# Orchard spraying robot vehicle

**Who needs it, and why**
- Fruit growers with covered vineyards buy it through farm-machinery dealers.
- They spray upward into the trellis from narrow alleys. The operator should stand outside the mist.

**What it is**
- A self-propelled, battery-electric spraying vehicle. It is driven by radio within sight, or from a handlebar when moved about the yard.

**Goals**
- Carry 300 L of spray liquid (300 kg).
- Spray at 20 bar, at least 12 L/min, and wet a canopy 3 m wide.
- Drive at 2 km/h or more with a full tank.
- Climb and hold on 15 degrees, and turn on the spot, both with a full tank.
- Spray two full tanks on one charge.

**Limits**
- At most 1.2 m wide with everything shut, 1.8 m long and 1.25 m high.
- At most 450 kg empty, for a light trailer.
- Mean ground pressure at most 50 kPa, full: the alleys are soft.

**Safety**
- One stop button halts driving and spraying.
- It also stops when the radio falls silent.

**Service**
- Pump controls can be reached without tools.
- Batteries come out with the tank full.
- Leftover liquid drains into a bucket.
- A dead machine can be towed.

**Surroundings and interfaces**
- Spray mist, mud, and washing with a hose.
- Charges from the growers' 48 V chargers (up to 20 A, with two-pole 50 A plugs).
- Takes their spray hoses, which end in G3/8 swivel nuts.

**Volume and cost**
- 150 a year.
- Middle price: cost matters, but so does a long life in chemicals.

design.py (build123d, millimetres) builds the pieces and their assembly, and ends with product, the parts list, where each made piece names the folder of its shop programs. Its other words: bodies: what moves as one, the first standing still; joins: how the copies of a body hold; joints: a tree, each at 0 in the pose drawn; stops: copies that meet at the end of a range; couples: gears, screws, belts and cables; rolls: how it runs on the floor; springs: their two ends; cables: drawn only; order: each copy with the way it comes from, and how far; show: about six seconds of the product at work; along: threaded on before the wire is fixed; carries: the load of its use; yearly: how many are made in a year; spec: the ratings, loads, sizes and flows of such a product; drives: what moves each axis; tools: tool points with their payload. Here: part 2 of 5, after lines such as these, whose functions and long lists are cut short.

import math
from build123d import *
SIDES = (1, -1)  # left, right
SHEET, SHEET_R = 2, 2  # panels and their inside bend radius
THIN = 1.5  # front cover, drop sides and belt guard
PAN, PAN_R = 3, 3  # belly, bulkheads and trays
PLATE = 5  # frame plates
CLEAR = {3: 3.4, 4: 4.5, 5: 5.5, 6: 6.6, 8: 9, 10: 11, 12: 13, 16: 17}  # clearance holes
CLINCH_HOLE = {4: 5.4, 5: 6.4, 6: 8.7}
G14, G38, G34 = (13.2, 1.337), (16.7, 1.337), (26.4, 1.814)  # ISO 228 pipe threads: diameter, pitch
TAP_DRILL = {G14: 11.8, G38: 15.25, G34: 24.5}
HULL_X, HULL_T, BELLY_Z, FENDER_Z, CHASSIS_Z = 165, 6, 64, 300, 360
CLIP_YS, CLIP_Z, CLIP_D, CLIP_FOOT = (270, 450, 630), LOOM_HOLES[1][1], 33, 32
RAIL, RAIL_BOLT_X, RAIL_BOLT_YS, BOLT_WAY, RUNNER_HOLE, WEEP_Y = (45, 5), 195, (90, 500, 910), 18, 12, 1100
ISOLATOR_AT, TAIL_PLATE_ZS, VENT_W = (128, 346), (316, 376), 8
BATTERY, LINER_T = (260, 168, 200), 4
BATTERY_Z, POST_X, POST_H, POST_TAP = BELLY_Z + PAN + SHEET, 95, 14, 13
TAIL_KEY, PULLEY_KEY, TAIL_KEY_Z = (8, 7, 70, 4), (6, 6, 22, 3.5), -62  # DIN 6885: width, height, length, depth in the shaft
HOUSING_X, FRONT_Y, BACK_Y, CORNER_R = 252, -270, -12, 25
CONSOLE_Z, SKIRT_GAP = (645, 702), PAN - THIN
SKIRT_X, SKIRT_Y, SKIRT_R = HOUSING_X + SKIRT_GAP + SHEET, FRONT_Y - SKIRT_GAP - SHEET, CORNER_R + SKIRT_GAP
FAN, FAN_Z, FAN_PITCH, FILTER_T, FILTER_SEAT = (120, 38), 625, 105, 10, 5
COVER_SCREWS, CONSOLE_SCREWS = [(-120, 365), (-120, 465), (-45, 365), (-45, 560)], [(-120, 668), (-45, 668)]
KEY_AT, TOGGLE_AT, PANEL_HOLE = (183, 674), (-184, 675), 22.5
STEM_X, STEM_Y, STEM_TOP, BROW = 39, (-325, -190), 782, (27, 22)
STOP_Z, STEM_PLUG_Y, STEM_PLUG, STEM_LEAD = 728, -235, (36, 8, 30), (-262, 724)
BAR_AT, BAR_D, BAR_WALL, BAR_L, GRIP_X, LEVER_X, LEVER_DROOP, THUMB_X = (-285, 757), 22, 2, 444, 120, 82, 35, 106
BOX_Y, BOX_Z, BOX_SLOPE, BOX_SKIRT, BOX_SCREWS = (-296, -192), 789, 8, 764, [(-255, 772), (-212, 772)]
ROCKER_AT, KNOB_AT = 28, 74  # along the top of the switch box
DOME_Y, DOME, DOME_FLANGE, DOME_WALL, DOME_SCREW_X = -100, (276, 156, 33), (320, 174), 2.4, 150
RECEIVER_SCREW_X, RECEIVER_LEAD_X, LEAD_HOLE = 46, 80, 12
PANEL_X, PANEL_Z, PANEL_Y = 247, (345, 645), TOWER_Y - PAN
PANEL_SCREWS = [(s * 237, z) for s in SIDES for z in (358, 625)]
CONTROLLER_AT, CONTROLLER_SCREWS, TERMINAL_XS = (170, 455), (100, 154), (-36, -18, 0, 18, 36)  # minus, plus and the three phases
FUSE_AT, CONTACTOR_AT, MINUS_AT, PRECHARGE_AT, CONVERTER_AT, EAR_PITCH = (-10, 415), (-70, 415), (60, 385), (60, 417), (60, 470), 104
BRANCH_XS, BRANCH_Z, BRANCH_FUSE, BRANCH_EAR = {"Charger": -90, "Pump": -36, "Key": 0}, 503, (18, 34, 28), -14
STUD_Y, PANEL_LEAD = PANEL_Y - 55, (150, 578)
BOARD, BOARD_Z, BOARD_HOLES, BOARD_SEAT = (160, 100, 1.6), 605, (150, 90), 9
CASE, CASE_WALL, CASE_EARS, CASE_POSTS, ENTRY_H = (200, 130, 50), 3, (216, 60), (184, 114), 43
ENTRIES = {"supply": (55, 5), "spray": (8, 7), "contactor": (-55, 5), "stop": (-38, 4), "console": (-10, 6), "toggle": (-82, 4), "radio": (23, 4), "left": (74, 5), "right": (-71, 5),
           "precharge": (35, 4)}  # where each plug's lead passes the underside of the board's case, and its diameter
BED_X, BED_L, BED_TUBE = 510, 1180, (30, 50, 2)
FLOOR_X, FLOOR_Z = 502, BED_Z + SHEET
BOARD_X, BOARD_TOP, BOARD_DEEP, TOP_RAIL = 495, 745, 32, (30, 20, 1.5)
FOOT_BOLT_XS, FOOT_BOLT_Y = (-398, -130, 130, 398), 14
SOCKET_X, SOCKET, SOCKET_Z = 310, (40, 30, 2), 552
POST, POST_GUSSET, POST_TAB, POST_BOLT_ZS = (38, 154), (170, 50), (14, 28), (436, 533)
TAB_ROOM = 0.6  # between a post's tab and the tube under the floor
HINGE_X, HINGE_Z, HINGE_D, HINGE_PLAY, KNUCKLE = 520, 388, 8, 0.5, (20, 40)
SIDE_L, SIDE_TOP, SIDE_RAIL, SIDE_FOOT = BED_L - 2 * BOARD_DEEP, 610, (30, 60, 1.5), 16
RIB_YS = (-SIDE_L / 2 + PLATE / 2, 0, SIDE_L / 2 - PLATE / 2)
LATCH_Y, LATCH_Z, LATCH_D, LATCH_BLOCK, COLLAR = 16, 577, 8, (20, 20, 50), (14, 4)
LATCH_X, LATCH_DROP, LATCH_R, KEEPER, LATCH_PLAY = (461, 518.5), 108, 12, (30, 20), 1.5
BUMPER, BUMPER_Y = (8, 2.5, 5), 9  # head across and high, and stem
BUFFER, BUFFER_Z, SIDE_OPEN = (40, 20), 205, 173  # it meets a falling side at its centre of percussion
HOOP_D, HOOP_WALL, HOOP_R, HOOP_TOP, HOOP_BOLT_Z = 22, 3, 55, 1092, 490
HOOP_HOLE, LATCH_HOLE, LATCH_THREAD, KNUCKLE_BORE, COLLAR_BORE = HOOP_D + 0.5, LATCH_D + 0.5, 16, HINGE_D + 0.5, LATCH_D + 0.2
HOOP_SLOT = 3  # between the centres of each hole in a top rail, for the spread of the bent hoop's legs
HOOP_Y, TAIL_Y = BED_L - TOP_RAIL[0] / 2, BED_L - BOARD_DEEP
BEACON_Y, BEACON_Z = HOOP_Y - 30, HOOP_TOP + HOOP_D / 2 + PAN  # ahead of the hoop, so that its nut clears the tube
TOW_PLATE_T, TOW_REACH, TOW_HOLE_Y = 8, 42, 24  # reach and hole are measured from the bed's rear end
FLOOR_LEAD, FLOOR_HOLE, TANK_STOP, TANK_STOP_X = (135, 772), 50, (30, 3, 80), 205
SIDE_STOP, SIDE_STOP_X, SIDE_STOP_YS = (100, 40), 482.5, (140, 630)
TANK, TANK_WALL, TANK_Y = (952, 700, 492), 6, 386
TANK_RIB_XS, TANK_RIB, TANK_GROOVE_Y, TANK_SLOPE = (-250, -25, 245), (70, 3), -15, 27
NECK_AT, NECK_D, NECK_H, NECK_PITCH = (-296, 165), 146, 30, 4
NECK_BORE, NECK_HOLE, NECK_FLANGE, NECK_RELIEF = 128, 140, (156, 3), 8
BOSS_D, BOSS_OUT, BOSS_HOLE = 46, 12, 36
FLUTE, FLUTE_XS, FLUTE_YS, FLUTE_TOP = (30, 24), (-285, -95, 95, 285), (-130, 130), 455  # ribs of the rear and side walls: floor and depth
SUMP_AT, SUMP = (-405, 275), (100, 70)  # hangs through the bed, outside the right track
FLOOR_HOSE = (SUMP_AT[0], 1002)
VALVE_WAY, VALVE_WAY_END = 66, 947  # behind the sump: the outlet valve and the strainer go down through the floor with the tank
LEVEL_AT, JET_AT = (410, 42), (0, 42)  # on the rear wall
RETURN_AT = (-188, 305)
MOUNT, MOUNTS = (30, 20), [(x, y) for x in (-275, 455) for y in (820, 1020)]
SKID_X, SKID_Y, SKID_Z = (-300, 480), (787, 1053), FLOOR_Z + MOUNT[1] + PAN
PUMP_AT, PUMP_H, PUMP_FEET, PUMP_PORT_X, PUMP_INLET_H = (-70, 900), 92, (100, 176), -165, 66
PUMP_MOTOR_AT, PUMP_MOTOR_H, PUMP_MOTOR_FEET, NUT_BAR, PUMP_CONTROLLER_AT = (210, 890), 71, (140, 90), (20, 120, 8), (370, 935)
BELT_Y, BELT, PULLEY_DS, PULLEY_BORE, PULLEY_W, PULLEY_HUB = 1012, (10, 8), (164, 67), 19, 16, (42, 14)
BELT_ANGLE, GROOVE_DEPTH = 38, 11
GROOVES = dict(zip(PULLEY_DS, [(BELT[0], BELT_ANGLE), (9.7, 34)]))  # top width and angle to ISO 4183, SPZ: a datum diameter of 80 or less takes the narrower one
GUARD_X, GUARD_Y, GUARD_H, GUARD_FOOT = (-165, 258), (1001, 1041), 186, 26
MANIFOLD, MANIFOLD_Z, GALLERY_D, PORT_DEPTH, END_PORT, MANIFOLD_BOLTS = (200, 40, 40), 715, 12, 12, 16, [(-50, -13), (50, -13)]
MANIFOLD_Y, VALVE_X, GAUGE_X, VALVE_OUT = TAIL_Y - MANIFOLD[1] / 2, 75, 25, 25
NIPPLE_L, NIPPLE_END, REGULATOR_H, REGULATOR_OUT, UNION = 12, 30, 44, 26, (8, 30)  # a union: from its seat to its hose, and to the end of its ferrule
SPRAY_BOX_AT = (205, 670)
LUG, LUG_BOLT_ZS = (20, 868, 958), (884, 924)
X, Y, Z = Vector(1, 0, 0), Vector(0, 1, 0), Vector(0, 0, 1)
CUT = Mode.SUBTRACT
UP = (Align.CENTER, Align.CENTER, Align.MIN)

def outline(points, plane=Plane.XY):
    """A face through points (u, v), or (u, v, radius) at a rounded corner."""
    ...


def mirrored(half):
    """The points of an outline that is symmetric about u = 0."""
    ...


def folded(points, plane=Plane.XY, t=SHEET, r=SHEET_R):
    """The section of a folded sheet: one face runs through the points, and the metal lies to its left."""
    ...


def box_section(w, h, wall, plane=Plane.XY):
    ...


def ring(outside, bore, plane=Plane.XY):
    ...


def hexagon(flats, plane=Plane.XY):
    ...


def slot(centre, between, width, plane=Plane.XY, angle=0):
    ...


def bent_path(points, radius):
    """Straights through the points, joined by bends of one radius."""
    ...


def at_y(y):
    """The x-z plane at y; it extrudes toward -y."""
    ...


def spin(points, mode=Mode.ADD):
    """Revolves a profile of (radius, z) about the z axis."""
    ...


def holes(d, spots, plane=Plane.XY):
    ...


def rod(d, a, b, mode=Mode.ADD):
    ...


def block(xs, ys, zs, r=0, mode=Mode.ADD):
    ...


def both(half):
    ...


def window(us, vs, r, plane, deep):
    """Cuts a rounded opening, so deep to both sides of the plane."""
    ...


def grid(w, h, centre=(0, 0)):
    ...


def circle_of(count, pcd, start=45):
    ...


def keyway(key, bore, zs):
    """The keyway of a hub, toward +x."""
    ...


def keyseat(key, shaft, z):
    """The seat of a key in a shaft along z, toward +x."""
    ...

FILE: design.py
def make_console_top():
    x, y, r = SKIRT_X, SKIRT_Y, SKIRT_R + SHEET
    with BuildPart() as piece:
        extrude(outline(mirrored([(x, y, r), (x, BACK_Y + SHEET)])), -SHEET)
        holes(PANEL_HOLE, [(0, STEM_PLUG_Y)])
        holes(LEAD_HOLE, [(RECEIVER_LEAD_X, DOME_Y)])
        holes(CLINCH_HOLE[5], [(s * DOME_SCREW_X, DOME_Y) for s in SIDES])
        holes(CLINCH_HOLE[4], [(0, DOME_Y + s * RECEIVER_SCREW_X) for s in SIDES])
    return piece.part


def make_console_skirt():
    x, y = SKIRT_X, SKIRT_Y
    with BuildPart() as piece:
        extrude(folded([(-x, BACK_Y), (-x, y), (x, y), (x, BACK_Y)], Plane.XY.offset(CONSOLE_Z[0]), r=SKIRT_R), CONSOLE_Z[1] - CONSOLE_Z[0] - SHEET)
        holes(CLEAR[6], CONSOLE_SCREWS, Plane.YZ)
        holes(PANEL_HOLE, [KEY_AT], Plane.XZ)
        holes(6.2, [TOGGLE_AT], Plane.XZ)
    return piece.part


def make_console_pad():
    """Welded inside the skirt; it bears on the tower, so that the cover stays free"""
    (front, z), (back, _) = CONSOLE_SCREWS
    with BuildPart() as piece:
        extrude(slot(((front + back) / 2, z), back - front, 26, Plane.YZ), PAN / 2, both=True)
        holes(CLEAR[6], CONSOLE_SCREWS, Plane.YZ)
    return piece.part


def make_stem_plug():
    """Takes the stem's leads through the console, and keeps its water out"""
    d, high, deep = STEM_PLUG
    with BuildPart() as piece:
        spin([(0, -deep), (11, -deep), (11, 0), (d / 2, 0), (d / 2, high), (0, high)])
    return piece.part


def dome_body(inset):
    """The dome over the radio, inset from its outer face."""
    w, d, h = DOME[0] / 2 - inset, DOME[1] / 2 - inset, DOME[2] - inset
    ease, r = 0.41 * inset, 16 - inset
    with BuildPart() as piece:
        extrude(outline(mirrored([(w, -d, r), (w, d - 52 + inset - ease, r), (w - 52 + inset - ease, d, r)])), h, taper=5)
        fillet(piece.edges().group_by(Axis.Z)[-1], 8 - inset)
    return piece.part


def make_radio_dome():
    skin, room = dome_body(0), dome_body(DOME_WALL)
    with BuildPart() as piece:
        block(both(DOME_FLANGE[0] / 2), both(DOME_FLANGE[1] / 2), (0, DOME_WALL))
        add(skin)
        add(room, mode=CUT)
        holes(CLEAR[5], [(s * DOME_SCREW_X, 0) for s in SIDES])
    return piece.part


STEM_FACE = [(STEM_Y[0] + BROW[0], STEM_TOP), (STEM_Y[0], STEM_TOP - BROW[1]), (STEM_Y[0], CONSOLE_Z[1])]
BROW_WAY = Vector(0, -BROW[1], BROW[0]).normalized()
BROW_PLANE = Plane((0, STEM_Y[0] + 0.55 * BROW[0], STEM_TOP - 0.45 * BROW[1]), x_dir=X, z_dir=BROW_WAY)


def make_stem_cheek():
    """One of two that carry the handlebar."""
    with BuildPart() as piece:
        extrude(outline([*STEM_FACE, (STEM_Y[1], CONSOLE_Z[1]), (STEM_Y[1], STEM_TOP)], Plane.YZ), SHEET / 2, both=True)
        holes(BAR_D + 0.3, [BAR_AT], Plane.YZ)
        holes(LEAD_HOLE, [STEM_LEAD], Plane.YZ)
        holes(CLINCH_HOLE[4], BOX_SCREWS, Plane.YZ)
    return piece.part


def make_stem_back():
    with BuildPart() as piece:
        extrude(outline(mirrored([(STEM_X - SHEET, CONSOLE_Z[1]), (STEM_X - SHEET, STEM_TOP)]), at_y(STEM_Y[1])), SHEET)
    return piece.part


def make_stem_face():
    with BuildPart() as piece:
        extrude(folded([*STEM_FACE, (FRONT_Y + 8, CONSOLE_Z[1])], Plane.YZ), STEM_X - SHEET, both=True)
        rod(PANEL_HOLE, (0, STEM_Y[0], STOP_Z), (0, STEM_Y[0] + SHEET, STOP_Z), CUT)
        extrude(outline(mirrored([(19.1, -6.1), (19.1, 6.1)]), BROW_PLANE), -SHEET, mode=CUT)  # battery gauge
        rod(6, (0, STEM_Y[0] + 25, CONSOLE_Z[1]), (0, STEM_Y[0] + 25, CONSOLE_Z[1] + SHEET), CUT)  # drain
    return piece.part


BOX_PLANE = Plane((0, BOX_Y[0], BOX_Z), x_dir=X, z_dir=Z.rotate(Axis.X, BOX_SLOPE))


def make_switch_box():
    """A sloping lid over the stem, for the speed knob and the direction rocker."""
    front, back = BOX_Y
    rise, half = (back - front) * math.tan(math.radians(BOX_SLOPE)), STEM_X + SHEET
    with BuildPart() as piece:
        across = Plane(BOX_PLANE.origin + BOX_PLANE.y_dir * 4, x_dir=X, z_dir=-BOX_PLANE.y_dir)
        extrude(folded([(half, -60), (half, 0), (-half, 0), (-half, -60)], across), -(back - front - 9))
        block(both(half), (front - 20, back + 20), (BOX_SKIRT - 60, BOX_SKIRT), mode=CUT)
        extrude(folded([(back, STEM_TOP + 0.5), (back, BOX_Z + rise), (front, BOX_Z), (front, BOX_Z - 17)], Plane.YZ), half - 4.5, both=True)
        holes(CLEAR[4], BOX_SCREWS, Plane.YZ)
        extrude(outline([(front - 5, BOX_SKIRT), (front - 5, BOX_SKIRT + 7), (front + 24, BOX_SKIRT + 7), (front + 31, BOX_SKIRT)], Plane.YZ), half, both=True, mode=CUT)  # clears the handlebar
        holes(PANEL_HOLE, [(0, KNOB_AT)], BOX_PLANE)
        extrude(outline(mirrored([(6.45, ROCKER_AT - 9.6), (6.45, ROCKER_AT + 9.6)]), BOX_PLANE), -SHEET, mode=CUT)
    return piece.part


def make_handlebar():
    with BuildPart() as piece:
        extrude(ring(BAR_D, BAR_D - 2 * BAR_WALL), BAR_L / 2, both=True)
    return piece.part


def make_grip():
    length, bore = BAR_L / 2 - GRIP_X, BAR_D / 2 - 0.3
    with BuildPart() as piece:
        spin([(bore, 0), (16, 0), (16, 4), (14.5, 6), (14.5, length + 4, 3), (0, length + 4), (0, length), (bore, length)])
    return piece.part


LEVER_PIVOT = (34, 14)


def make_lever_perch():
    """About the handlebar (z points outward); it holds the lever's pin, spring and switch."""
    x, z = LEVER_PIVOT
    with BuildPart() as piece:
        rod(32, (0, 0, -9), (0, 0, 9))
        extrude(outline([(10, -9), (46, -9, 6), (46, z + 10, 8), (22, z + 10, 4), (18, 9), (10, 9)], Plane.XZ), 8, both=True)
        block((20, 50), both(3.6), (z - 12, z + 12), mode=CUT)
        rod(5, (x, -9, z), (x, 9, z))
        rod(8, (32, 0, -9), (32, 0, -16))
        holes(BAR_D, [(0, 0)])
    return piece.part


def make_lever():
    """About its pin; the heel rests on the perch."""
    with BuildPart() as piece:
        extrude(outline([(-7, -7, 5), (4, -12), (11, -12), (11, 12, 8), (22, 36, 30), (29, 88), (22, 88), (15, 38, 30), (-7, 9, 6)], Plane.XZ), 3.5, both=True)
        with Locations((25.5, 0, 90)):
            Sphere(6)
        holes(5.1, [(0, 0)], Plane.XZ)
    return piece.part


def make_thumb_switch():
    with BuildPart() as piece:
        rod(34, (0, 0, -11), (0, 0, 11))
        block((8, 30), both(14), both(13), 4)
        holes(BAR_D, [(0, 0)])
    return piece.part


def make_thumb_button():
    with BuildPart() as piece:
        block((30, 39), both(12), both(14), 3)
    return piece.part


def make_panel_body(bezel, high, deep):
    """The fixed part of a switch for a 22 mm hole; the panel's face is z = 0."""
    with BuildPart() as piece:
        spin([(0, -deep), (11, -deep), (11, 0), (bezel / 2, 0), (bezel / 2, high / 2), (bezel / 2 - high / 2, high), (6.05, high), (6.05, -5), (7.5, -5), (7.5, -12), (0, -12)])
    return piece.part


def make_stop_button():
    with BuildPart() as piece:
        spin([(0, -8), (7.4, -8), (7.4, -5.1), (6, -5.1), (6, 10), (20, 10), (20, 20, 4), (0, 22)])
    return piece.part


def make_turning_knob(d, low, high):
    with BuildPart() as piece:
        spin([(0, -11.9), (7.4, -11.9), (7.4, -5.1), (6, -5.1), (6, low), (d / 2, low), (d / 2 - 1, high, 2), (0, high)])
    return piece.part


def make_key():
    with BuildPart() as piece:
        rod(12, (0, 0, -11.9), (0, 0, 10))
        rod(14.8, (0, 0, -11.9), (0, 0, -5.1))
        extrude(outline(mirrored([(4, 10), (11, 16, 3), (11, 34, 8)]), Plane.XZ), 1.5, both=True)
        holes(7, [(0, 27)], Plane.XZ)
    return piece.part


def make_battery_gauge():
    with BuildPart() as piece:
        block(both(22), both(8), (0, 2), 5)
        block(both(19), both(6), (-12, 0))
        block(both(19.5), both(4), (-4, -SHEET))  # catches
    return piece.part


def make_rocker_switch():
    with BuildPart() as piece:
        block(both(10.5), both(7.5), (0, 2))
        block(both(9.5), both(6.35), (-11, 0))
        block(both(3.9), both(2.4), (-17, -11))
        extrude(outline([(-8.3, 2), (8.3, 2), (8.3, 5), (-8.3, 3)], Plane.XZ), 5, both=True)
    return piece.part


def make_toggle_switch():
    with BuildPart() as piece:
        block(both(6.5), both(4), (-13, -SHEET))
        block(both(5), both(0.4), (-18, -13))
        spin([(0, -3), (3, -3), (3, 6), (1.35, 6), (1.65, 15, 1), (0, 15)])
    return piece.part


# ---------------------------------------------------------------- electrics

def ears(centre, upright=True):
    return [(centre[0] + (0 if upright else d), centre[1] + (d if upright else 0)) for d in both(EAR_PITCH / 2 if upright else 40)]


UNIT_SCREWS = [*[p for s in SIDES for p in grid(*CONTROLLER_SCREWS, (s * CONTROLLER_AT[0], CONTROLLER_AT[1]))],
               *ears(FUSE_AT), *ears(CONTACTOR_AT), *ears(MINUS_AT, False), *ears(PRECHARGE_AT, False), *ears(CONVERTER_AT, False),
               *[(x + BRANCH_EAR, BRANCH_Z) for x in BRANCH_XS.values()], *grid(*CASE_EARS, (0, BOARD_Z))]


def make_electrics_plate():
    """Aluminium: the heat sink of the motor controllers."""
    with BuildPart() as piece:
        extrude(outline(mirrored([(PANEL_X, PANEL_Z[0], 6), (PANEL_X, PANEL_Z[1], 6)]), Plane.XZ), PAN)
        holes(CLEAR[6], PANEL_SCREWS, Plane.XZ)
        holes(CLINCH_HOLE[5], UNIT_SCREWS, Plane.XZ)
        holes(32, [(s * PANEL_LEAD[0], PANEL_LEAD[1]) for s in SIDES], Plane.XZ)
    return piece.part


def make_main_board():
    with BuildPart() as piece:
        block(both(BOARD[0] / 2), both(BOARD[1] / 2), (0, BOARD[2]))
        holes(3.2, grid(*BOARD_HOLES))
    return piece.part


def make_board_case():
    """Its leads come in from below, through slit seals under the lid, so that they lift out with their plugs."""
    (w, h, deep), wall = CASE, CASE_WALL
    with BuildPart() as piece:
        block(both(w / 2), both(h / 2), (0, deep), 8)
        for v in both(CASE_EARS[1] / 2):
            block(both(CASE_EARS[0] / 2 + 7), (v - 8, v + 8), (0, 4), 4)
        block(both(w / 2 - wall), both(h / 2 - wall), (wall, deep), 5, CUT)
        for spots, d, m, top, tapped in ((grid(*CASE_POSTS), 12, 4, deep, 12), (grid(*BOARD_HOLES), 7, 3, BOARD_SEAT, 7.5)):  # bosses with brass inserts
            for spot in spots:
                rod(d, (*spot, wall), (*spot, top))
                rod(m, (*spot, top), (*spot, top - tapped), CUT)
        holes(CLEAR[5], grid(*CASE_EARS))
        for x, d in ENTRIES.values():
            rod(d + 0.2, (x, -h / 2, ENTRY_H), (x, wall - h / 2, ENTRY_H), CUT)
    return piece.part


def make_case_lid():
    with BuildPart() as piece:
        block(both(CASE[0] / 2), both(CASE[1] / 2), (0, CASE_WALL), 8)
        holes(CLEAR[4], grid(*CASE_POSTS))
    return piece.part


def make_fan():
    w, deep = FAN
    with BuildPart() as piece:
        block(both(w / 2), both(w / 2), (0, deep), 6)
        holes(w - 4, [(0, 0)])
        rod(48, (0, 0, 3), (0, 0, deep))
        for u, v in circle_of(4, w):
            rod(4, (0, 0, deep - 3), (u, v, deep - 3))
        holes(CLEAR[4], grid(FAN_PITCH, FAN_PITCH))
    return piece.part


def make_fan_filter():
    w = FAN[0]
    with BuildPart() as piece:
        block(both(w / 2 + 2), both(w / 2 + 2), (0, FILTER_T), 6)
        for v in range(-50, 51, 10):
            extrude(slot((0, v), 100 if abs(v) < 45 else 76, VENT_W), FILTER_T, mode=CUT)
        with Locations(*[(u, v, FILTER_T) for u, v in grid(FAN_PITCH, FAN_PITCH)]):
            CounterBoreHole(CLEAR[4] / 2, 4, FILTER_T - FILTER_SEAT)
    return piece.part


def make_motor_controller():
    """Power terminals toward -y, signal plugs toward +y."""
    with BuildPart() as piece:
        block(both(58), both(85), (0, 4), 5)
        block(both(55), both(68), (4, 44), 6)
        for x in range(-48, 49, 12):
            block((x - 1.5, x + 1.5), both(62), (44, 54))
        for x in TERMINAL_XS:
            rod(14, (x, -68, 30), (x, -80, 30))
        for x in (-28, -12, 12, 28):
            block((x - 6, x + 6), (68, 78), (23, 37))
        holes(CLEAR[5], grid(*CONTROLLER_SCREWS))
    return piece.part


def make_stud_unit(w, high):
    """Fuse holder or contactor: two M8 studs, 60 apart."""
    with BuildPart() as piece:
        block(both(12), both(EAR_PITCH / 2 + 8), (0, 4), 5)
        block(both(w / 2), both(42), (4, high), 6)
        for y in both(30):
            rod(16, (0, y, high), (0, y, 64))
        holes(CLEAR[5], ears((0, 0)))
    return piece.part


def make_branch_fuse():
    """A blade fuse in a capped holder: one terminal below, one in front."""
    w, h, deep = BRANCH_FUSE
    with BuildPart() as piece:
        block((BRANCH_EAR - 6, 0), both(7), (0, 4), 3)
        block(both(w / 2), both(h / 2), (0, deep), 3)
        holes(CLEAR[5], [(BRANCH_EAR, 0)])
    return piece.part


def make_terminal_fuse():
    """Its M8 stud goes into the battery's post."""
    with BuildPart() as piece:
        rod(8, (0, 0, -10), (0, 0, 0))
        block(both(11), both(11), (0, 16), 3)
    return piece.part


def make_loom_clip():
    """About its screw; the loom runs along y."""
    loop = Plane.XZ.shift_origin((CLIP_FOOT, 0, CLIP_D / 2))
    with BuildPart() as piece:
        block((-8, CLIP_FOOT), both(7.5), (0, 2))
        extrude(ring(CLIP_D, CLIP_D - 5, loop), 9, both=True)
        holes(CLEAR[6], [(0, 0)])
    return piece.part


def make_minus_post():
    with BuildPart() as piece:
        block(both(48), both(14), (0, 4), 5)
        block(both(30), both(14), (4, 40), 5)
        block(both(26), both(8), (40, 64))
        holes(CLEAR[5], ears((0, 0), False))
    return piece.part


def make_precharge_relay():
    with BuildPart() as piece:
        block(both(48), both(14), (0, 4), 5)
        block(both(30), both(14), (4, 30), 3)
        holes(CLEAR[5], ears((0, 0), False))
    return piece.part


def make_converter():
    with BuildPart() as piece:
        block(both(48), both(14), (0, 4), 5)
        block(both(33), both(35), (0, 24), 4)
        for y in range(-30, 31, 10):
            block(both(30), (y - 1.5, y + 1.5), (24, 32))
        holes(CLEAR[5], ears((0, 0), False))
    return piece.part


def make_receiver():
    with BuildPart() as piece:
        block(both(10), both(RECEIVER_SCREW_X + 7), (0, 4), 4)
        block(both(50), both(38), (0, 22), 5)
        rod(7, (-50, 0, 14), (-115, 0, 14))  # aerial
        holes(CLEAR[4], [(0, y) for y in both(RECEIVER_SCREW_X)])
    return piece.part


def make_charging_socket():
    with BuildPart() as piece:
        block(both(18), (-30, 18), (0, 16), 2)
        for x in both(8):
            block((x - 6, x + 6), (-30, -12), (3, 13), mode=CUT)
        holes(CLEAR[4], [(x, 0) for x in both(10)])
    return piece.part


def make_battery():
    w, d, h = BATTERY
    with BuildPart() as piece:
        block(both(w / 2), both(d / 2), (0, h), 8)
        fillet(piece.edges().group_by(Axis.Z)[0], 3)
        for x in both(POST_X):
            rod(18, (x, 0, h), (x, 0, h + POST_H))
            rod(8, (x, 0, h + POST_H - POST_TAP), (x, 0, h + POST_H), CUT)
        for x in both(w / 2):  # grips
            window(both(48), (h - 38, h - 14), 5, Plane.YZ.offset(x), 15)
    return piece.part


# ---------------------------------------------------------------- bed

RIVET_NUT = (11, 17)


def mitred_tube(length):
    """A side of the bed frame along x; its outer face is y = 0."""
    w, h, wall = BED_TUBE
    with BuildPart() as piece:
        extrude(Pos(0, w / 2, h / 2) * box_section(w, h, wall, Plane.YZ), length / 2, both=True)
        extrude(outline(mirrored([(length / 2, 0), (length / 2 - w, w)])), h, mode=Mode.INTERSECT)
    return piece.part


def make_bed_end_tube():
    tube, top = mitred_tube(2 * BED_X), BED_TUBE[1]
    with BuildPart() as piece:
        add(tube)
        for x in FOOT_BOLT_XS:
            rod(RIVET_NUT[0], (x, FOOT_BOLT_Y, top), (x, FOOT_BOLT_Y, top - 10), CUT)
    return piece.part


def make_bed_side_tube():
    return mitred_tube(BED_L)


def make_bed_runner():
    """Lies on the chassis rail; the bolts are reached through its top"""
    w, h, wall = BED_TUBE
    with BuildPart() as piece:
        extrude(Pos(0, 0, h / 2) * box_section(w, h, wall, at_y(w)), 2 * w - BED_L)
        holes(RUNNER_HOLE, [(0, y) for y in RAIL_BOLT_YS])
        rod(RUNNER_HOLE, (0, WEEP_Y, 0), (0, WEEP_Y, h / 2), CUT)  # drain
        for y in RAIL_BOLT_YS:
            rod(BOLT_WAY, (0, y, h), (0, y, h / 2), CUT)
    return piece.part


def make_hinge_knuckle():
    d, length = KNUCKLE
    with BuildPart() as piece:
        extrude(ring(d, KNUCKLE_BORE), length)
    return piece.part


PIN_GRIP = PLATE + KNUCKLE[1] + 3 * HINGE_PLAY


def make_hinge_pin():
    """Grooved for a DIN 6799 clip, size 6."""
    r = HINGE_D / 2
    with BuildPart() as piece:
        spin([(0, -3), (6.5, -3), (7, -2.5), (7, 0), (r, 0), (r, PIN_GRIP), (3, PIN_GRIP), (3, PIN_GRIP + 0.8), (r, PIN_GRIP + 0.8), (r, PIN_GRIP + 3), (r - 0.8, PIN_GRIP + 3.8), (0, PIN_GRIP + 3.8)])
    return piece.part


FOOT_BOLTS = [(x, y) for y in (FOOT_BOLT_Y, BED_L - FOOT_BOLT_Y) for x in FOOT_BOLT_XS]
BED_BOLTS = [(s * RAIL_BOLT_X, y) for s in SIDES for y in RAIL_BOLT_YS]


def make_bed_floor():
    sump_x, sump_y, reach = SUMP_AT[0], TANK_Y + SUMP_AT[1], SUMP[0] / 2 + 8
    with BuildPart() as piece:
        block(both(FLOOR_X), (0, BED_L), (0, SHEET))
        holes(CLEAR[8], FOOT_BOLTS + MOUNTS)
        holes(BOLT_WAY, BED_BOLTS)  # ways to the frame's bolts
        holes(FLOOR_HOLE, [FLOOR_LEAD, FLOOR_HOSE])
        window((sump_x - reach, sump_x + reach), (sump_y - reach, sump_y + reach + BOSS_OUT), 20, Plane.XY, SHEET)  # for the tank's sump
        window((sump_x - VALVE_WAY / 2, sump_x + VALVE_WAY / 2), (sump_y, VALVE_WAY_END), 20, Plane.XY, SHEET)
        with Locations(*grid(2 * BOARD_X + PAN, BED_L - sum(POST_TAB), (0, BED_L / 2))):  # slots for the tabs of the corner posts
            Box(PAN + 0.2, POST_TAB[1] - POST_TAB[0] + 0.2, 3 * SHEET, mode=CUT)
    return piece.part


def make_corner_post():
    """Its gusset lies behind the drop side"""
    (w, h), (foot, rise), (start, end) = POST, POST_GUSSET, POST_TAB
    with BuildPart() as piece:
        extrude(outline([(2, 0), (start, 0), (start, TAB_ROOM - SHEET), (end, TAB_ROOM - SHEET), (end, 0), (foot, 0), (foot, 6), (2 + w, rise, 10), (2 + w, h, 3), (2, h, 3)], Plane.YZ), PAN / 2, both=True)
        holes(CLEAR[6], [(LATCH_Y, z - FLOOR_Z) for z in POST_BOLT_ZS], Plane.YZ)
    return piece.part


def make_tank_stop():
    """Angle 30 x 30 x 3 along x"""
    leg, wall, length = TANK_STOP
    with BuildPart() as piece:
        extrude(outline([(0, 0), (leg, 0), (leg, wall), (wall, wall), (wall, leg), (0, leg)], Plane.YZ), length / 2, both=True)
    return piece.part


def make_side_stop():
    """Keeps the tank on the bed when a side is down"""
    w, h = SIDE_STOP
    with BuildPart() as piece:
        extrude(outline(mirrored([(w / 2, 0), (w / 2, h, 10)]), Plane.YZ), PLATE / 2, both=True)
    return piece.part


def make_end_board():
    """Flanged toward -y at its foot and at both ends."""
    foot = FLOOR_Z + SHEET + SHEET_R
    with BuildPart() as piece:
        extrude(folded(mirrored([(BOARD_X, 0), (BOARD_X, BOARD_DEEP)]), Plane.XY.offset(foot)), BOARD_TOP - foot)
        extrude(folded([(0, FLOOR_Z), (BOARD_DEEP, FLOOR_Z), (BOARD_DEEP, foot + 10)], Plane.YZ), BOARD_X - 4.5, both=True)
        holes(CLEAR[8], [(x, FOOT_BOLT_Y) for x in FOOT_BOLT_XS])
        holes(CLEAR[6], [(LATCH_Y, z) for z in POST_BOLT_ZS], Plane.YZ)
        holes(CLEAR[8], [(LATCH_Y, LATCH_Z)], Plane.YZ)
    return piece.part


def make_headboard():
    return make_end_board()


MANIFOLD_SPOTS = [(x, MANIFOLD_Z + z) for x, z in MANIFOLD_BOLTS]


def make_tailboard():
    """The headboard, with holes for hoop, manifold and spray box"""
    board = make_end_board()
    with BuildPart() as piece:
        add(board)
        holes(CLEAR[6], [(s * SOCKET_X, HOOP_BOLT_Z) for s in SIDES], Plane.XZ)
        holes(CLEAR[6], [(-x, z) for x, z in MANIFOLD_SPOTS + spray_box_bolts(SPRAY_BOX_AT)], Plane.XZ)
    return piece.part


def make_top_rail():
    with BuildPart() as piece:
        extrude(box_section(*TOP_RAIL, Plane.YZ), BOARD_X - SHEET - SHEET_R, both=True)
        for x in both(SOCKET_X):
            extrude(slot((x, 0), HOOP_SLOT, HOOP_HOLE), TOP_RAIL[1], both=True, mode=CUT)
    return piece.part


def make_hoop_socket():
    with BuildPart() as piece:
        extrude(box_section(*SOCKET), BOARD_TOP - TOP_RAIL[1] - SOCKET_Z)
    return piece.part


def make_latch_block():
    with BuildPart() as piece:
        Box(*LATCH_BLOCK)
        holes(LATCH_HOLE, [(0, 0)], Plane.YZ)
    return piece.part


def make_latch_handle():
    """Hangs over the keeper of a drop side; M8 at its inner end."""
    reach = LATCH_X[1] - LATCH_X[0]
    path = bent_path([(0, 0, 0), (reach, 0, 0), (reach, 0, -LATCH_DROP)], LATCH_R)
    with BuildPart() as piece:
        sweep(ring(LATCH_D, 0, Plane.YZ), path)
    return piece.part


def make_collar():
    with BuildPart() as piece:
        extrude(ring(COLLAR[0], COLLAR_BORE), COLLAR[1])
    return piece.part


SIDE_IN, SIDE_LOW, SIDE_HIGH = BOARD_X + PAN - HINGE_X, FLOOR_Z + 2 - HINGE_Z, SIDE_TOP - HINGE_Z
SIDE_OUT, SIDE_RAIL_L = SIDE_IN + THIN + SIDE_RAIL[0], RIB_YS[2] - PLATE


def make_side_panel():
    """About its hinge line; x points outward."""
    with BuildPart() as piece:
        extrude(folded([(SIDE_IN, SIDE_HIGH), (SIDE_IN, SIDE_LOW), (SIDE_IN + SIDE_FOOT, SIDE_LOW)], Plane.XZ, THIN), SIDE_L / 2, both=True)
    return piece.part


def make_side_rail():
    """Runs along the panel's top, from rib to rib."""
    with BuildPart() as piece:
        extrude(box_section(*SIDE_RAIL, Plane.XZ), SIDE_RAIL_L / 2, both=True)
    return piece.part


def make_side_rib():
    """Caps the rail, and ends in the hinge eye."""
    inner, outer, low, high, toe = SIDE_IN + THIN, SIDE_OUT, SIDE_LOW + THIN, SIDE_HIGH, SIDE_IN + SIDE_FOOT
    with BuildPart() as piece:
        extrude(outline([(inner, high), (inner, low, SHEET_R), (toe, low), (toe, 14), (-9, 6), (-9, -9, 8.5), (9, -9, 8.5), (9, 36, 5), (-5, 42, 4),
                         (-5, high - 95), (outer, high - SIDE_RAIL[1]), (outer, high, 3)], Plane.XZ), PLATE / 2, both=True)
        holes(HINGE_D + 0.4, [(0, 0)], Plane.XZ)
    return piece.part


def make_keeper():
    with BuildPart() as piece:
        extrude(outline([(0, -KEEPER[1] / 2), (KEEPER[0], -KEEPER[1] / 2, 4), (KEEPER[0], KEEPER[1] / 2, 4), (0, KEEPER[1] / 2)], Plane.YZ), PLATE / 2, both=True)
        holes(BUMPER[2], [(BOARD_DEEP - BUMPER_Y, 0)], Plane.YZ)
    return piece.part


def make_latch_bumper():
    """A detent in the keeper: to open, the handle must squeeze it by 1"""
    d, high, stem = BUMPER
    with BuildPart() as piece:
        spin([(0, high), (d / 2, high, 2), (d / 2, 0), (stem / 2, 0), (stem / 2, -PLATE), (stem / 2 + 0.7, -PLATE), (stem / 2 - 1, -PLATE - 3), (0, -PLATE - 3)])
    return piece.part


def make_buffer_post():
    """Hangs from the middle of a side tube; z = 0 at its buffer"""
    w, h, wall = BED_TUBE
    with BuildPart() as piece:
        extrude(box_section(w, h, wall, Plane.XY.offset(-BUFFER[0] / 2)), CHASSIS_Z - BUFFER_Z + BUFFER[0] / 2)
        rod(RIVET_NUT[0], (0, 0, 0), (w / 2, 0, 0), CUT)
    return piece.part


def make_side_buffer():
    d, h = BUFFER
    with BuildPart() as piece:
        rod(d, (0, 0, 0), (0, 0, h))
        rod(8, (0, 0, -20), (0, 0, 0))
    return piece.part


def make_tow_plate():
    """Under the bed's rear tube; the fork of a rigid towbar goes over it, with a 16 mm pin"""
    with BuildPart() as piece:
        extrude(outline(mirrored([(50, -BED_TUBE[0]), (50, 0), (22, TOW_REACH, 15)])), TOW_PLATE_T)
        holes(CLEAR[16], [(0, TOW_HOLE_Y)])
    return piece.part


def make_beacon_plate():
    """Lies on top of the hoop; its origin is under the beacon"""
    with BuildPart() as piece:
        block(both(25), (-25, HOOP_Y - BEACON_Y + 8), (0, PAN), 8)
        holes(CLEAR[8], [(0, 0)])
    return piece.part


def make_beacon():
    """The sounder is in its base."""
    with BuildPart() as piece:
        spin([(0, 0), (30, 0), (30, 25), (26, 25), (26, 70, 8), (0, 70)])
        rod(8, (0, 0, 0), (0, 0, -15))
    return piece.part


HOOP_FOOT = FLOOR_Z + SHEET


def make_hoop():
    path = bent_path([(x, 0, z) for x, z in mirrored([(SOCKET_X, HOOP_FOOT), (SOCKET_X, HOOP_TOP)])], HOOP_R)
    with BuildPart() as piece:
        sweep(ring(HOOP_D, HOOP_D - 2 * HOOP_WALL, Plane((SOCKET_X, 0, HOOP_FOOT))), path)
        holes(CLEAR[6], [(s * SOCKET_X, z) for s in SIDES for z in (HOOP_BOLT_Z, *LUG_BOLT_ZS)], Plane.XZ)
    return piece.part


# ---------------------------------------------------------------- tank

TANK_PADS = [((-122, -20), (42, 330), 13), ((-72, 26), (-328, -205), 6), ((-170, -82), (-250, -172), 5), ((255, 425), (-275, -135), 6)]
# Ports of the tank: the middle of each mouth, and the way out of it
TANK_PORTS = {"outlet": ((SUMP_AT[0], SUMP_AT[1] + SUMP[0] / 2, -34), Y), "drain": ((*SUMP_AT, -SUMP[1]), -Z), "level": ((LEVEL_AT[0], TANK[1] / 2, LEVEL_AT[1]), Y),
              "jet": ((JET_AT[0], TANK[1] / 2, JET_AT[1]), Y), "return": ((*RETURN_AT, TANK[2]), Z)}


def flutes(centres, inset):
    """The corners of a wall's ribs: along the wall, into it, and radius."""
    half, deep = FLUTE[0] / 2 + inset * math.tan(math.radians(TANK_SLOPE / 2)), FLUTE[1]
    side = [(half, deep, 16 + inset), (half + deep / math.tan(math.radians(TANK_SLOPE)), 0, 22 - inset)]
    return [(c + u, v, r) for c in centres for u, v, r in [*[(-u, v, r) for u, v, r in side[::-1]], *side]]


def tank_body(inset=0):
    """The tank's shape, inset from its outer face: ribbed walls, a groove over sides and top, a dished top, pads and a sump."""
    x, y, top = TANK[0] / 2 - inset, TANK[1] / 2 - inset, TANK[2] - inset
    (wide, proud), g = TANK_RIB, TANK_GROOVE_Y
    ease, run = inset * math.tan(math.radians(TANK_SLOPE / 2)), 1 / math.tan(math.radians(TANK_SLOPE))
    ribs = [(c + u, -y + v) for c in TANK_RIB_XS for u, v in ((-wide / 2 - 10, proud), (-wide / 2, 0), (wide / 2, 0), (wide / 2 + 10, proud))]
    corner, half, eaves = 22 - inset, SUMP[0] / 2 - inset, FLUTE_TOP + ease
    flank = [(x, -y + proud, corner), *[(x - v, u, r) for u, v, r in flutes(FLUTE_YS, inset)], (x, y, corner)]
    rear = [(u, y - v, r) for u, v, r in flutes(FLUTE_XS, inset)][::-1]
    with BuildPart() as crown:  # the ribs run out under it
        extrude(outline([*ribs, *mirrored([flank[0], flank[-1]])], Plane.XY.offset(eaves)), top - eaves)
        fillet(crown.edges().group_by(Axis.Z)[-1], 14 - inset)
        extrude(outline(mirrored([(x, 50 - y, 40), (x, y, 40)]), Plane.XY.offset(eaves)), -(FLUTE[1] + 2) * run, taper=TANK_SLOPE)
    with BuildPart() as sump:
        block(*[(c - half, c + half) for c in SUMP_AT], (inset - SUMP[1], inset), corner)
        fillet(sump.edges().group_by(Axis.Z)[0], 12 - inset)
    with BuildPart() as groove:
        for v, out in ((-10 - ease - 10 * run, 4), (-10 - ease, -6), (10 + ease, -6), (10 + ease + 10 * run, 4)):
            with BuildSketch(at_y(g + v)):
                RectangleRounded(2 * (x + out), 2 * (top + out), 20 + out - inset)
        core = loft(ruled=True, mode=Mode.PRIVATE)
        block(both(x + 20), (g - 10 - ease - 10 * run, g + 10 + ease + 10 * run), (-20, top + 20))
        add(core, mode=CUT)
    with BuildPart() as piece:
        extrude(outline([*ribs, *flank, *rear, *[(-p[0], *p[1:]) for p in flank[::-1]]], Plane.XY.offset(inset)), eaves - inset)
        fillet(piece.edges().group_by(Axis.Z)[0], 14 - inset)
        add([crown.part, sump.part])
        fillet(piece.faces().filter_by(Plane.XY).sort_by(Axis.Z)[1].inner_wires()[0].edges(), 6 + inset)
        add(groove.part, mode=CUT)
        dish = mirrored([(430 + ease, g + 50 + ease, 35), (430 + ease, g - 45 - ease, 35), (0, g - 220 - ease, 900)])
        extrude(outline(dish, Plane.XY.offset(top + 1)), -11, taper=90 - TANK_SLOPE, mode=CUT)
        for (x0, x1), (y0, y1), high in TANK_PADS:
            corners = [(u, v, (high + 1) * run + 10 - ease) for u, v in ((x0 + ease, y0 + ease), (x1 - ease, y0 + ease), (x1 - ease, y1 - ease), (x0 + ease, y1 - ease))]
            extrude(outline(corners, Plane.XY.offset(top - 1)), high + 1, taper=90 - TANK_SLOPE)
    return piece.part


def make_tank():
    skin, room = tank_body(), tank_body(TANK_WALL)
    with BuildPart() as piece:
        add(skin)
        add(room, mode=CUT)
        rod(NECK_HOLE, (*NECK_AT, TANK[2] + 1), (*NECK_AT, TANK[2] - 20), CUT)
        for mouth, way in TANK_PORTS.values():
            rod(BOSS_HOLE, Vector(mouth) + way, Vector(mouth) - way * 2 * TANK_WALL, CUT)
    return piece.part


def make_tank_neck():
    """Spin-welded into the tank's top; threaded 146 x 4 for the cap."""
    r, bore, hole, (flange, thick) = NECK_D / 2, NECK_BORE / 2, NECK_HOLE / 2, NECK_FLANGE
    start = thick + NECK_RELIEF
    with BuildPart() as piece:
        spin([(bore, -TANK_WALL), (hole - 1, -TANK_WALL), (hole, 1 - TANK_WALL), (hole, 0), (flange / 2, 0), (flange / 2, thick), (hole, thick), (hole, start), (r, start),
              (r, NECK_H - 3), (r - 3, NECK_H), (bore + 1, NECK_H), (bore, NECK_H - 1)])
    return piece.part


def make_tank_boss():
    """Spin-welded into the tank's wall, flush inside; G3/4."""
    with BuildPart() as piece:
        spin([(G34[0] / 2, -TANK_WALL), (BOSS_HOLE / 2 - 1, -TANK_WALL), (BOSS_HOLE / 2, 1 - TANK_WALL), (BOSS_HOLE / 2, 0), (BOSS_D / 2, 0), (BOSS_D / 2, BOSS_OUT - 2),
              (BOSS_D / 2 - 2, BOSS_OUT), (G34[0] / 2, BOSS_OUT)])
    return piece.part


def make_tank_cap():
    """z = 0 bears on the basket's rim."""
    r = NECK_D / 2
    with BuildPart() as piece:
        spin([(0, 0), (r, 0), (r, -28), (r + 7, -28), (r + 7, 2), (r + 1, 11, 4), (46, 11, 3), (42, 3), (0, 3)])
        with Locations((0, 0, -27)), PolarLocations(r + 6.5, 24):
            Cylinder(3, 26, align=UP)
        holes(6, [(0, 0)])  # vent
    return piece.part


def make_fill_basket():
    r = NECK_BORE / 2 - 0.3
    with BuildPart() as piece:
        spin([(0, -160), (r - 10, -160), (r, -12), (r, 0), (r + 6, 0), (r + 6, 2), (r - 2, 2), (r - 2, -12), (r - 12, -158), (0, -158)])
        holes(12, circle_of(8, 72))  # behind its mesh
    return piece.part

# ---------------------------------------------------------------- pump set

PUMP_BOLTS, PUMP_MOTOR_BOLTS = grid(*PUMP_FEET, PUMP_AT), grid(*PUMP_MOTOR_FEET, PUMP_MOTOR_AT)
GUARD_SCREWS = [(x, y) for x in (GUARD_X[0] - 15, GUARD_X[1] + 15) for y in (GUARD_Y[0] + 10, GUARD_Y[1] - 10)]
SKID_SCREWS = GUARD_SCREWS + grid(*CONTROLLER_SCREWS, PUMP_CONTROLLER_AT)


def make_pump_skid():
    front, back = SKID_Y
    with BuildPart() as piece:
        extrude(folded([(back, -20), (back, 0), (front, 0), (front, -20)], Plane.YZ.offset(SKID_X[0]), PAN, PAN_R), SKID_X[1] - SKID_X[0])
        holes(CLEAR[8], MOUNTS + PUMP_BOLTS)
        holes(CLINCH_HOLE[5], SKID_SCREWS)
        for spot in PUMP_MOTOR_BOLTS:  # slots to tension the belt
            extrude(slot(spot, 24, CLEAR[8]), -PAN, mode=CUT)
    return piece.part


NUT_BAR_HOLES = [(0, y) for y in both(PUMP_MOTOR_FEET[1] / 2)]


def make_nut_bar():
    """Slides under the skid with the motor, so that the belt is tensioned from above; M8."""
    w, length, thick = NUT_BAR
    with BuildPart() as piece:
        block(both(w / 2), both(length / 2), (-thick, 0))
        holes(8, NUT_BAR_HOLES)
    return piece.part


def make_rubber_mount():
    d, h = MOUNT
    with BuildPart() as piece:
        rod(d, (0, 0, 0), (0, 0, h))
        rod(8, (0, 0, -15), (0, 0, h + 15))
    return piece.part


PUMP_OUTLET_H, PUMP_OUTLET_Y, PUMP_INLET_Y = 146, -25, 50


def make_pump_body():
    """About the middle of its feet; the three plungers point to -x."""
    port, h, outlet = PUMP_PORT_X, PUMP_H, (PUMP_PORT_X, PUMP_OUTLET_Y)
    with BuildPart() as piece:
        block(both(62), both(PUMP_FEET[1] / 2 + 10), (0, 10), 6)
        extrude(outline([(-65, 8), (62, 8), (62, h + 55, 40), (-65, h + 55, 15)], Plane.XZ), 70, both=True)
        rod(56, (0, 70, h), (0, 96, h))
        rod(24, (0, 0, h + 50), (0, 0, h + 68))  # oil filler
        for y in (-36, 0, 36):
            rod(30, (-60, y, h), (port + 30, y, h))
        block((port - 32, port + 35), both(PUMP_INLET_Y), (45, 140), 8)
        rod(44, (port + 14, 28, 140), (port + 14, 28, 215))  # air vessel
        rod(26, (*outlet, 140), (*outlet, PUMP_OUTLET_H))
        rod(19, (port, 0, PUMP_INLET_H), (port, PUMP_INLET_Y + 30, PUMP_INLET_H))
        rod(15, (port, PUMP_OUTLET_Y - 8, PUMP_INLET_H), (port, PUMP_INLET_Y + 30, PUMP_INLET_H), CUT)
        rod(10, (*outlet, PUMP_INLET_H), (*outlet, PUMP_OUTLET_H), CUT)
        rod(G38[0], (*outlet, PUMP_OUTLET_H), (*outlet, PUMP_OUTLET_H - PORT_DEPTH), CUT)
        rod(62, (0, -56, h), (0, 56, h), CUT)
        rod(PULLEY_BORE + 0.1, (0, -64, h), (0, 96, h), CUT)
        holes(CLEAR[8], grid(*PUMP_FEET))
    return piece.part


def make_keyed_shaft(tail, core, core_d):
    """A pump's or motor's shaft along z, with its pulley's middle at z = 0."""
    with BuildPart() as piece:
        rod(PULLEY_BORE - 0.02, (0, 0, tail), (0, 0, PULLEY_W / 2 + PULLEY_HUB[1]))
        rod(core_d, (0, 0, core[0]), (0, 0, core[1]))
        keyseat(PULLEY_KEY, PULLEY_BORE, 7)
    return piece.part


def make_pump_motor():
    h = PUMP_MOTOR_H
    with BuildPart() as piece:
        block(both(PUMP_MOTOR_FEET[0] / 2 + 12), both(60), (0, 10), 6)
        block(both(35), both(55), (10, 30))
        rod(112, (0, -95, h), (0, 100, h))
        for angle in range(0, 181, 20):  # fins
            extrude(Pos(0, 0, h) * Rot(0, -angle, 0) * outline([(50, -1.5), (60, -1.5), (60, 1.5), (50, 1.5)], Plane.XZ), 80, both=True)
        block(both(25), (-70, -10), (h + 45, h + 84), 5)
        rod(61, (0, -70, h), (0, 70, h), CUT)
        rod(PULLEY_BORE + 0.1, (0, -86, h), (0, 100, h), CUT)
        holes(CLEAR[8], grid(*PUMP_MOTOR_FEET))
    return piece.part


SET_SCREW_Z = PULLEY_W / 2 + PULLEY_HUB[1] / 2


def groove_widths(d):
    """At the top and at the root, in the pulley that is d across."""
    top, angle = GROOVES[d]
    return top, top - 2 * GROOVE_DEPTH * math.tan(math.radians(angle / 2))


def make_pulley(d):
    r, half, hub, bore = d / 2, PULLEY_W / 2, PULLEY_HUB[0] / 2, PULLEY_BORE / 2
    end, (top, root) = half + PULLEY_HUB[1], groove_widths(d)
    with BuildPart() as piece:
        spin([(bore, -half), (r, -half), (r, -top / 2), (r - GROOVE_DEPTH, -root / 2), (r - GROOVE_DEPTH, root / 2), (r, top / 2), (r, half), (hub, half, 1),
              (hub, end - 1), (hub - 1, end), (bore, end)])
        keyway(PULLEY_KEY, PULLEY_BORE, (-half, end))
        rod(6, (0, 0, SET_SCREW_Z), (0, hub, SET_SCREW_Z), CUT)  # M6
    return piece.part


def make_pump_pulley():
    return make_pulley(PULLEY_DS[0])


def make_motor_pulley():
    return make_pulley(PULLEY_DS[1])


BELT_RUN = Vector(PUMP_MOTOR_AT[0] - PUMP_AT[0], 0, PUMP_MOTOR_H - PUMP_H)


def make_belt():
    """About the pump's pulley; the motor's lies along x."""
    big, small, span = PULLEY_DS[0] / 2, PULLEY_DS[1] / 2, BELT_RUN.length
    c = (big - small) / span
    s, inner = math.sqrt(1 - c * c), BELT[0] / 2 - BELT[1] * math.tan(math.radians(BELT_ANGLE / 2))
    with BuildLine() as path:
        ThreePointArc((big * c, big * s), (-big, 0), (big * c, -big * s))
        Line((big * c, -big * s), (span + small * c, -small * s))
        ThreePointArc((span + small * c, -small * s), (span + small, 0), (span + small * c, small * s))
        Line((span + small * c, small * s), (big * c, big * s))
    with BuildPart() as piece:
        sweep(outline([(0, -BELT[0] / 2), (0, BELT[0] / 2), (-BELT[1], inner), (-BELT[1], -inner)], Plane((big * c, big * s), x_dir=(c, s), z_dir=(s, -c))), path.wire())
    return piece.part


GUARD_ARCH = [(GUARD_X[1], THIN), (GUARD_X[1], GUARD_H - 60), (0, GUARD_H), (GUARD_X[0], GUARD_H), (GUARD_X[0], THIN)]


def make_guard_back():
    with BuildPart() as piece:
        extrude(outline([(*p, 4) for p in GUARD_ARCH], Plane.XZ), THIN)
    return piece.part


def make_guard_front():
    """Its slots pass over the two shafts."""
    back = make_guard_back()
    with BuildPart() as piece:
        add(back)
        for x, z, width in ((PUMP_AT[0], PUMP_H, 24), (PUMP_MOTOR_AT[0], PUMP_MOTOR_H, 44)):
            extrude(slot((x, 0), 2 * z, width, Plane.XZ, 90), THIN, mode=CUT)
    return piece.part


def make_belt_guard():
    left, right = GUARD_X
    with BuildPart() as piece:
        section = [(right + GUARD_FOOT, THIN), *GUARD_ARCH, (left - GUARD_FOOT, THIN)]
        extrude(folded(section, at_y(GUARD_Y[1]), THIN), GUARD_Y[1] - GUARD_Y[0])
        holes(CLEAR[5], GUARD_SCREWS)
    return piece.part


# Ports of the manifold: the middle of each mouth, the way out of it, its thread
MANIFOLD_PORTS = [*[((s * VALVE_X, 0, MANIFOLD[2] / 2), Z, G38) for s in SIDES], *[((s * GAUGE_X, 0, MANIFOLD[2] / 2), Z, G14) for s in SIDES],
                  *[((s * MANIFOLD[0] / 2, 0, 0), s * X, G38) for s in SIDES]]


def make_manifold():
    with BuildPart() as piece:
        Box(*MANIFOLD)
        holes(GALLERY_D, [(0, 0)], Plane.YZ)
        for mouth, way, thread in MANIFOLD_PORTS:
            rod(thread[0], mouth, Vector(mouth) - way * PORT_DEPTH, CUT)
            rod(TAP_DRILL[thread], mouth, Vector(mouth) - way * (END_PORT if way.X else Vector(mouth).dot(way)), CUT)
        holes(CLEAR[6], MANIFOLD_BOLTS, Plane.XZ)
    return piece.part


SCREWED_IN = {G14: 10, G38: 10, G34: 16}  # how far a fitting's thread reaches behind its shoulder, z = 0; sealant seals and sets it


def spud(thread, flats, high=8):
    rod(thread[0], (0, 0, -SCREWED_IN[thread]), (0, 0, 0))
    extrude(hexagon(flats), high)


def side_nipple(z):
    """A G3/8 nipple with a 60 degree cone toward +x, with the passage from the thread to it."""
    start = NIPPLE_END - NIPPLE_L
    rod(20, (0, 0, z), (start, 0, z))
    rod(G38[0], (start, 0, z), (NIPPLE_END, 0, z))
    rod(8, (0, 0, z), (NIPPLE_END, 0, z), CUT)
    rod(9, (0, 0, -SCREWED_IN[G34]), (0, 0, z + 4.5), CUT)


def make_hose_union():
    """A swivel nut, G3/8, on a tail with a crimped ferrule; z = 0 at its seat."""
    hose, end = UNION
    with BuildPart() as piece:
        extrude(hexagon(22, Plane.XY.offset(-SCREWED_IN[G38])), SCREWED_IN[G38] + 5)
        spin([(0, 5), (7, 5), (7, hose - 2), (10, hose - 2), (10, end), (8.5, end), (8.5, hose), (5, hose), (5, end), (0, end)])
        rod(G38[0], (0, 0, 0), (0, 0, -SCREWED_IN[G38]), CUT)
        holes(7.5, [(0, 0)])
    return piece.part


def make_section_valve():
    with BuildPart() as piece:
        spud(G38, 22)
        block(both(16), both(16), (8, 42), 4)
        rod(30, (0, 0, 42), (0, 0, 82))
        block((0, 34), both(11), (52, 76), 2)
        side_nipple(VALVE_OUT)
    return piece.part


def make_regulator():
    """On the pump's head, ahead of every strainer and valve: the boom is fed from its top and the tank's jet from +x; the surplus leaves toward -y."""
    z = REGULATOR_OUT
    with BuildPart() as piece:
        spud(G38, 22)
        rod(32, (0, 0, 8), (0, 0, REGULATOR_H))
        rod(26, (0, 0, z), (-60, 0, z))
        rod(42, (-60, 0, z), (-84, 0, z))
        rod(G38[0], (0, 0, REGULATOR_H), (0, 0, REGULATOR_H + NIPPLE_L))
        rod(13, (0, 0, z), (0, -42, z))
        side_nipple(z)
        holes(9, [(0, 0)])
        rod(10, (0, -10, z), (0, -42, z), CUT)  # behind the valve, which is shut at rest
    return piece.part


def make_pressure_gauge():
    with BuildPart() as piece:
        spud(G14, 17, 24)
        rod(63, (0, -16, 52), (0, 12, 52))
    return piece.part


def make_pressure_sensor():
    with BuildPart() as piece:
        spud(G14, 22)
        spin([(0, 8), (10.5, 8), (10.5, 48), (6, 52), (6, 64), (0, 64)])
    return piece.part


def make_plug():
    with BuildPart() as piece:
        spud(G38, 22)
    return piece.part


FLOW_L, FILTER_Z = 98, 37


def make_flow_sensor():
    with BuildPart() as piece:
        spud(G38, 22)
        rod(30, (0, 0, 8), (0, 0, FLOW_L))
        block((0, 30), both(13), (24, 58), 3)
        holes(9, [(0, 0)])
        rod(G38[0], (0, 0, FLOW_L), (0, 0, FLOW_L - 13), CUT)
    return piece.part


def make_line_strainer():
    with BuildPart() as piece:
        spud(G38, 22)
        rod(34, (0, 0, 8), (0, 0, FILTER_Z + 20))
        rod(31, (0, 0, FILTER_Z), (0, -80, FILTER_Z))
        side_nipple(FILTER_Z)
    return piece.part


BALL_Z, BALL_VALVE_L, STRAINER_L = 36, 76, 110


def make_ball_valve():
    """Its stem points to +x."""
    with BuildPart() as piece:
        spud(G34, 34, BALL_VALVE_L)
        rod(42, (0, 0, 14), (0, 0, 58))
        rod(22, (0, 0, BALL_Z), (30, 0, BALL_Z))
        holes(18, [(0, 0)])
        rod(30.1, (-13.1, 0, BALL_Z), (13.1, 0, BALL_Z), CUT)
        rod(10.1, (0, 0, BALL_Z), (30, 0, BALL_Z), CUT)
        rod(G34[0], (0, 0, BALL_VALVE_L), (0, 0, BALL_VALVE_L - SCREWED_IN[G34] - 2), CUT)
    return piece.part


def make_valve_handle():
    with BuildPart() as piece:
        rod(30, (-13, 0, 0), (13, 0, 0))  # the ball
        rod(10, (0, 0, 0), (34, 0, 0))
        block((31, 36), both(8), (-10, 80))
        rod(18, (0, 0, -16), (0, 0, 16), CUT)
    return piece.part


def make_suction_strainer():
    with BuildPart() as piece:
        spud(G34, 34)
        rod(44, (0, 0, 8), (0, 0, STRAINER_L))
        rod(50, (0, 0, 70), (0, 95, 70))  # bowl
        rod(19, (0, 0, STRAINER_L), (0, 0, STRAINER_L + 30))
        holes(15, [(0, 0)])
    return piece.part


def make_level_switch():
    with BuildPart() as piece:
        spud(G34, 32)
        rod(18, (0, 0, -75), (0, 0, 0))
    return piece.part


ELBOW_H = 18


def make_agitator():
    """Fed at full pressure: its jet draws four times its own flow through the venturi, and sweeps the tank's floor with 20 L/min."""
    with BuildPart() as piece:
        spud(G34, 27, 4)
        rod(22, (0, 0, 4), (0, 0, ELBOW_H + 11))
        spin([(0, -110), (11.5, -110), (8, -60), (11, -45), (11, 0), (0, 0)])
        side_nipple(ELBOW_H)
        spin([(0, -110), (9.5, -110), (5, -60), (8, -45), (8, -26), (0.65, -26), (0.65, -22), (4.5, -18), (4.5, 0), (0, 0)], CUT)
        holes(13, [(0, -35)], Plane.XZ)
    return piece.part


def make_return_elbow():
    """Its tube ends near the tank's floor, so that the surplus doesn't foam."""
    foot = 60 - TANK[2] - BOSS_OUT
    with BuildPart() as piece:
        spud(G34, 27, 4)
        rod(22, (0, 0, 4), (0, 0, ELBOW_H + 9))
        rod(16, (0, 0, foot), (0, 0, 0))
        rod(13, (0, 0, ELBOW_H), (38, 0, ELBOW_H))
        rod(10, (0, 0, ELBOW_H), (38, 0, ELBOW_H), CUT)
        rod(12, (0, 0, foot), (0, 0, ELBOW_H + 6), CUT)
    return piece.part


def spray_box_bolts(centre):
    return [(centre[0] + x, centre[1]) for x in both(64)]


SPRAY_GLANDS = [(x, y) for y in (16, -16) for x in (-39, -13, 13, 39)]
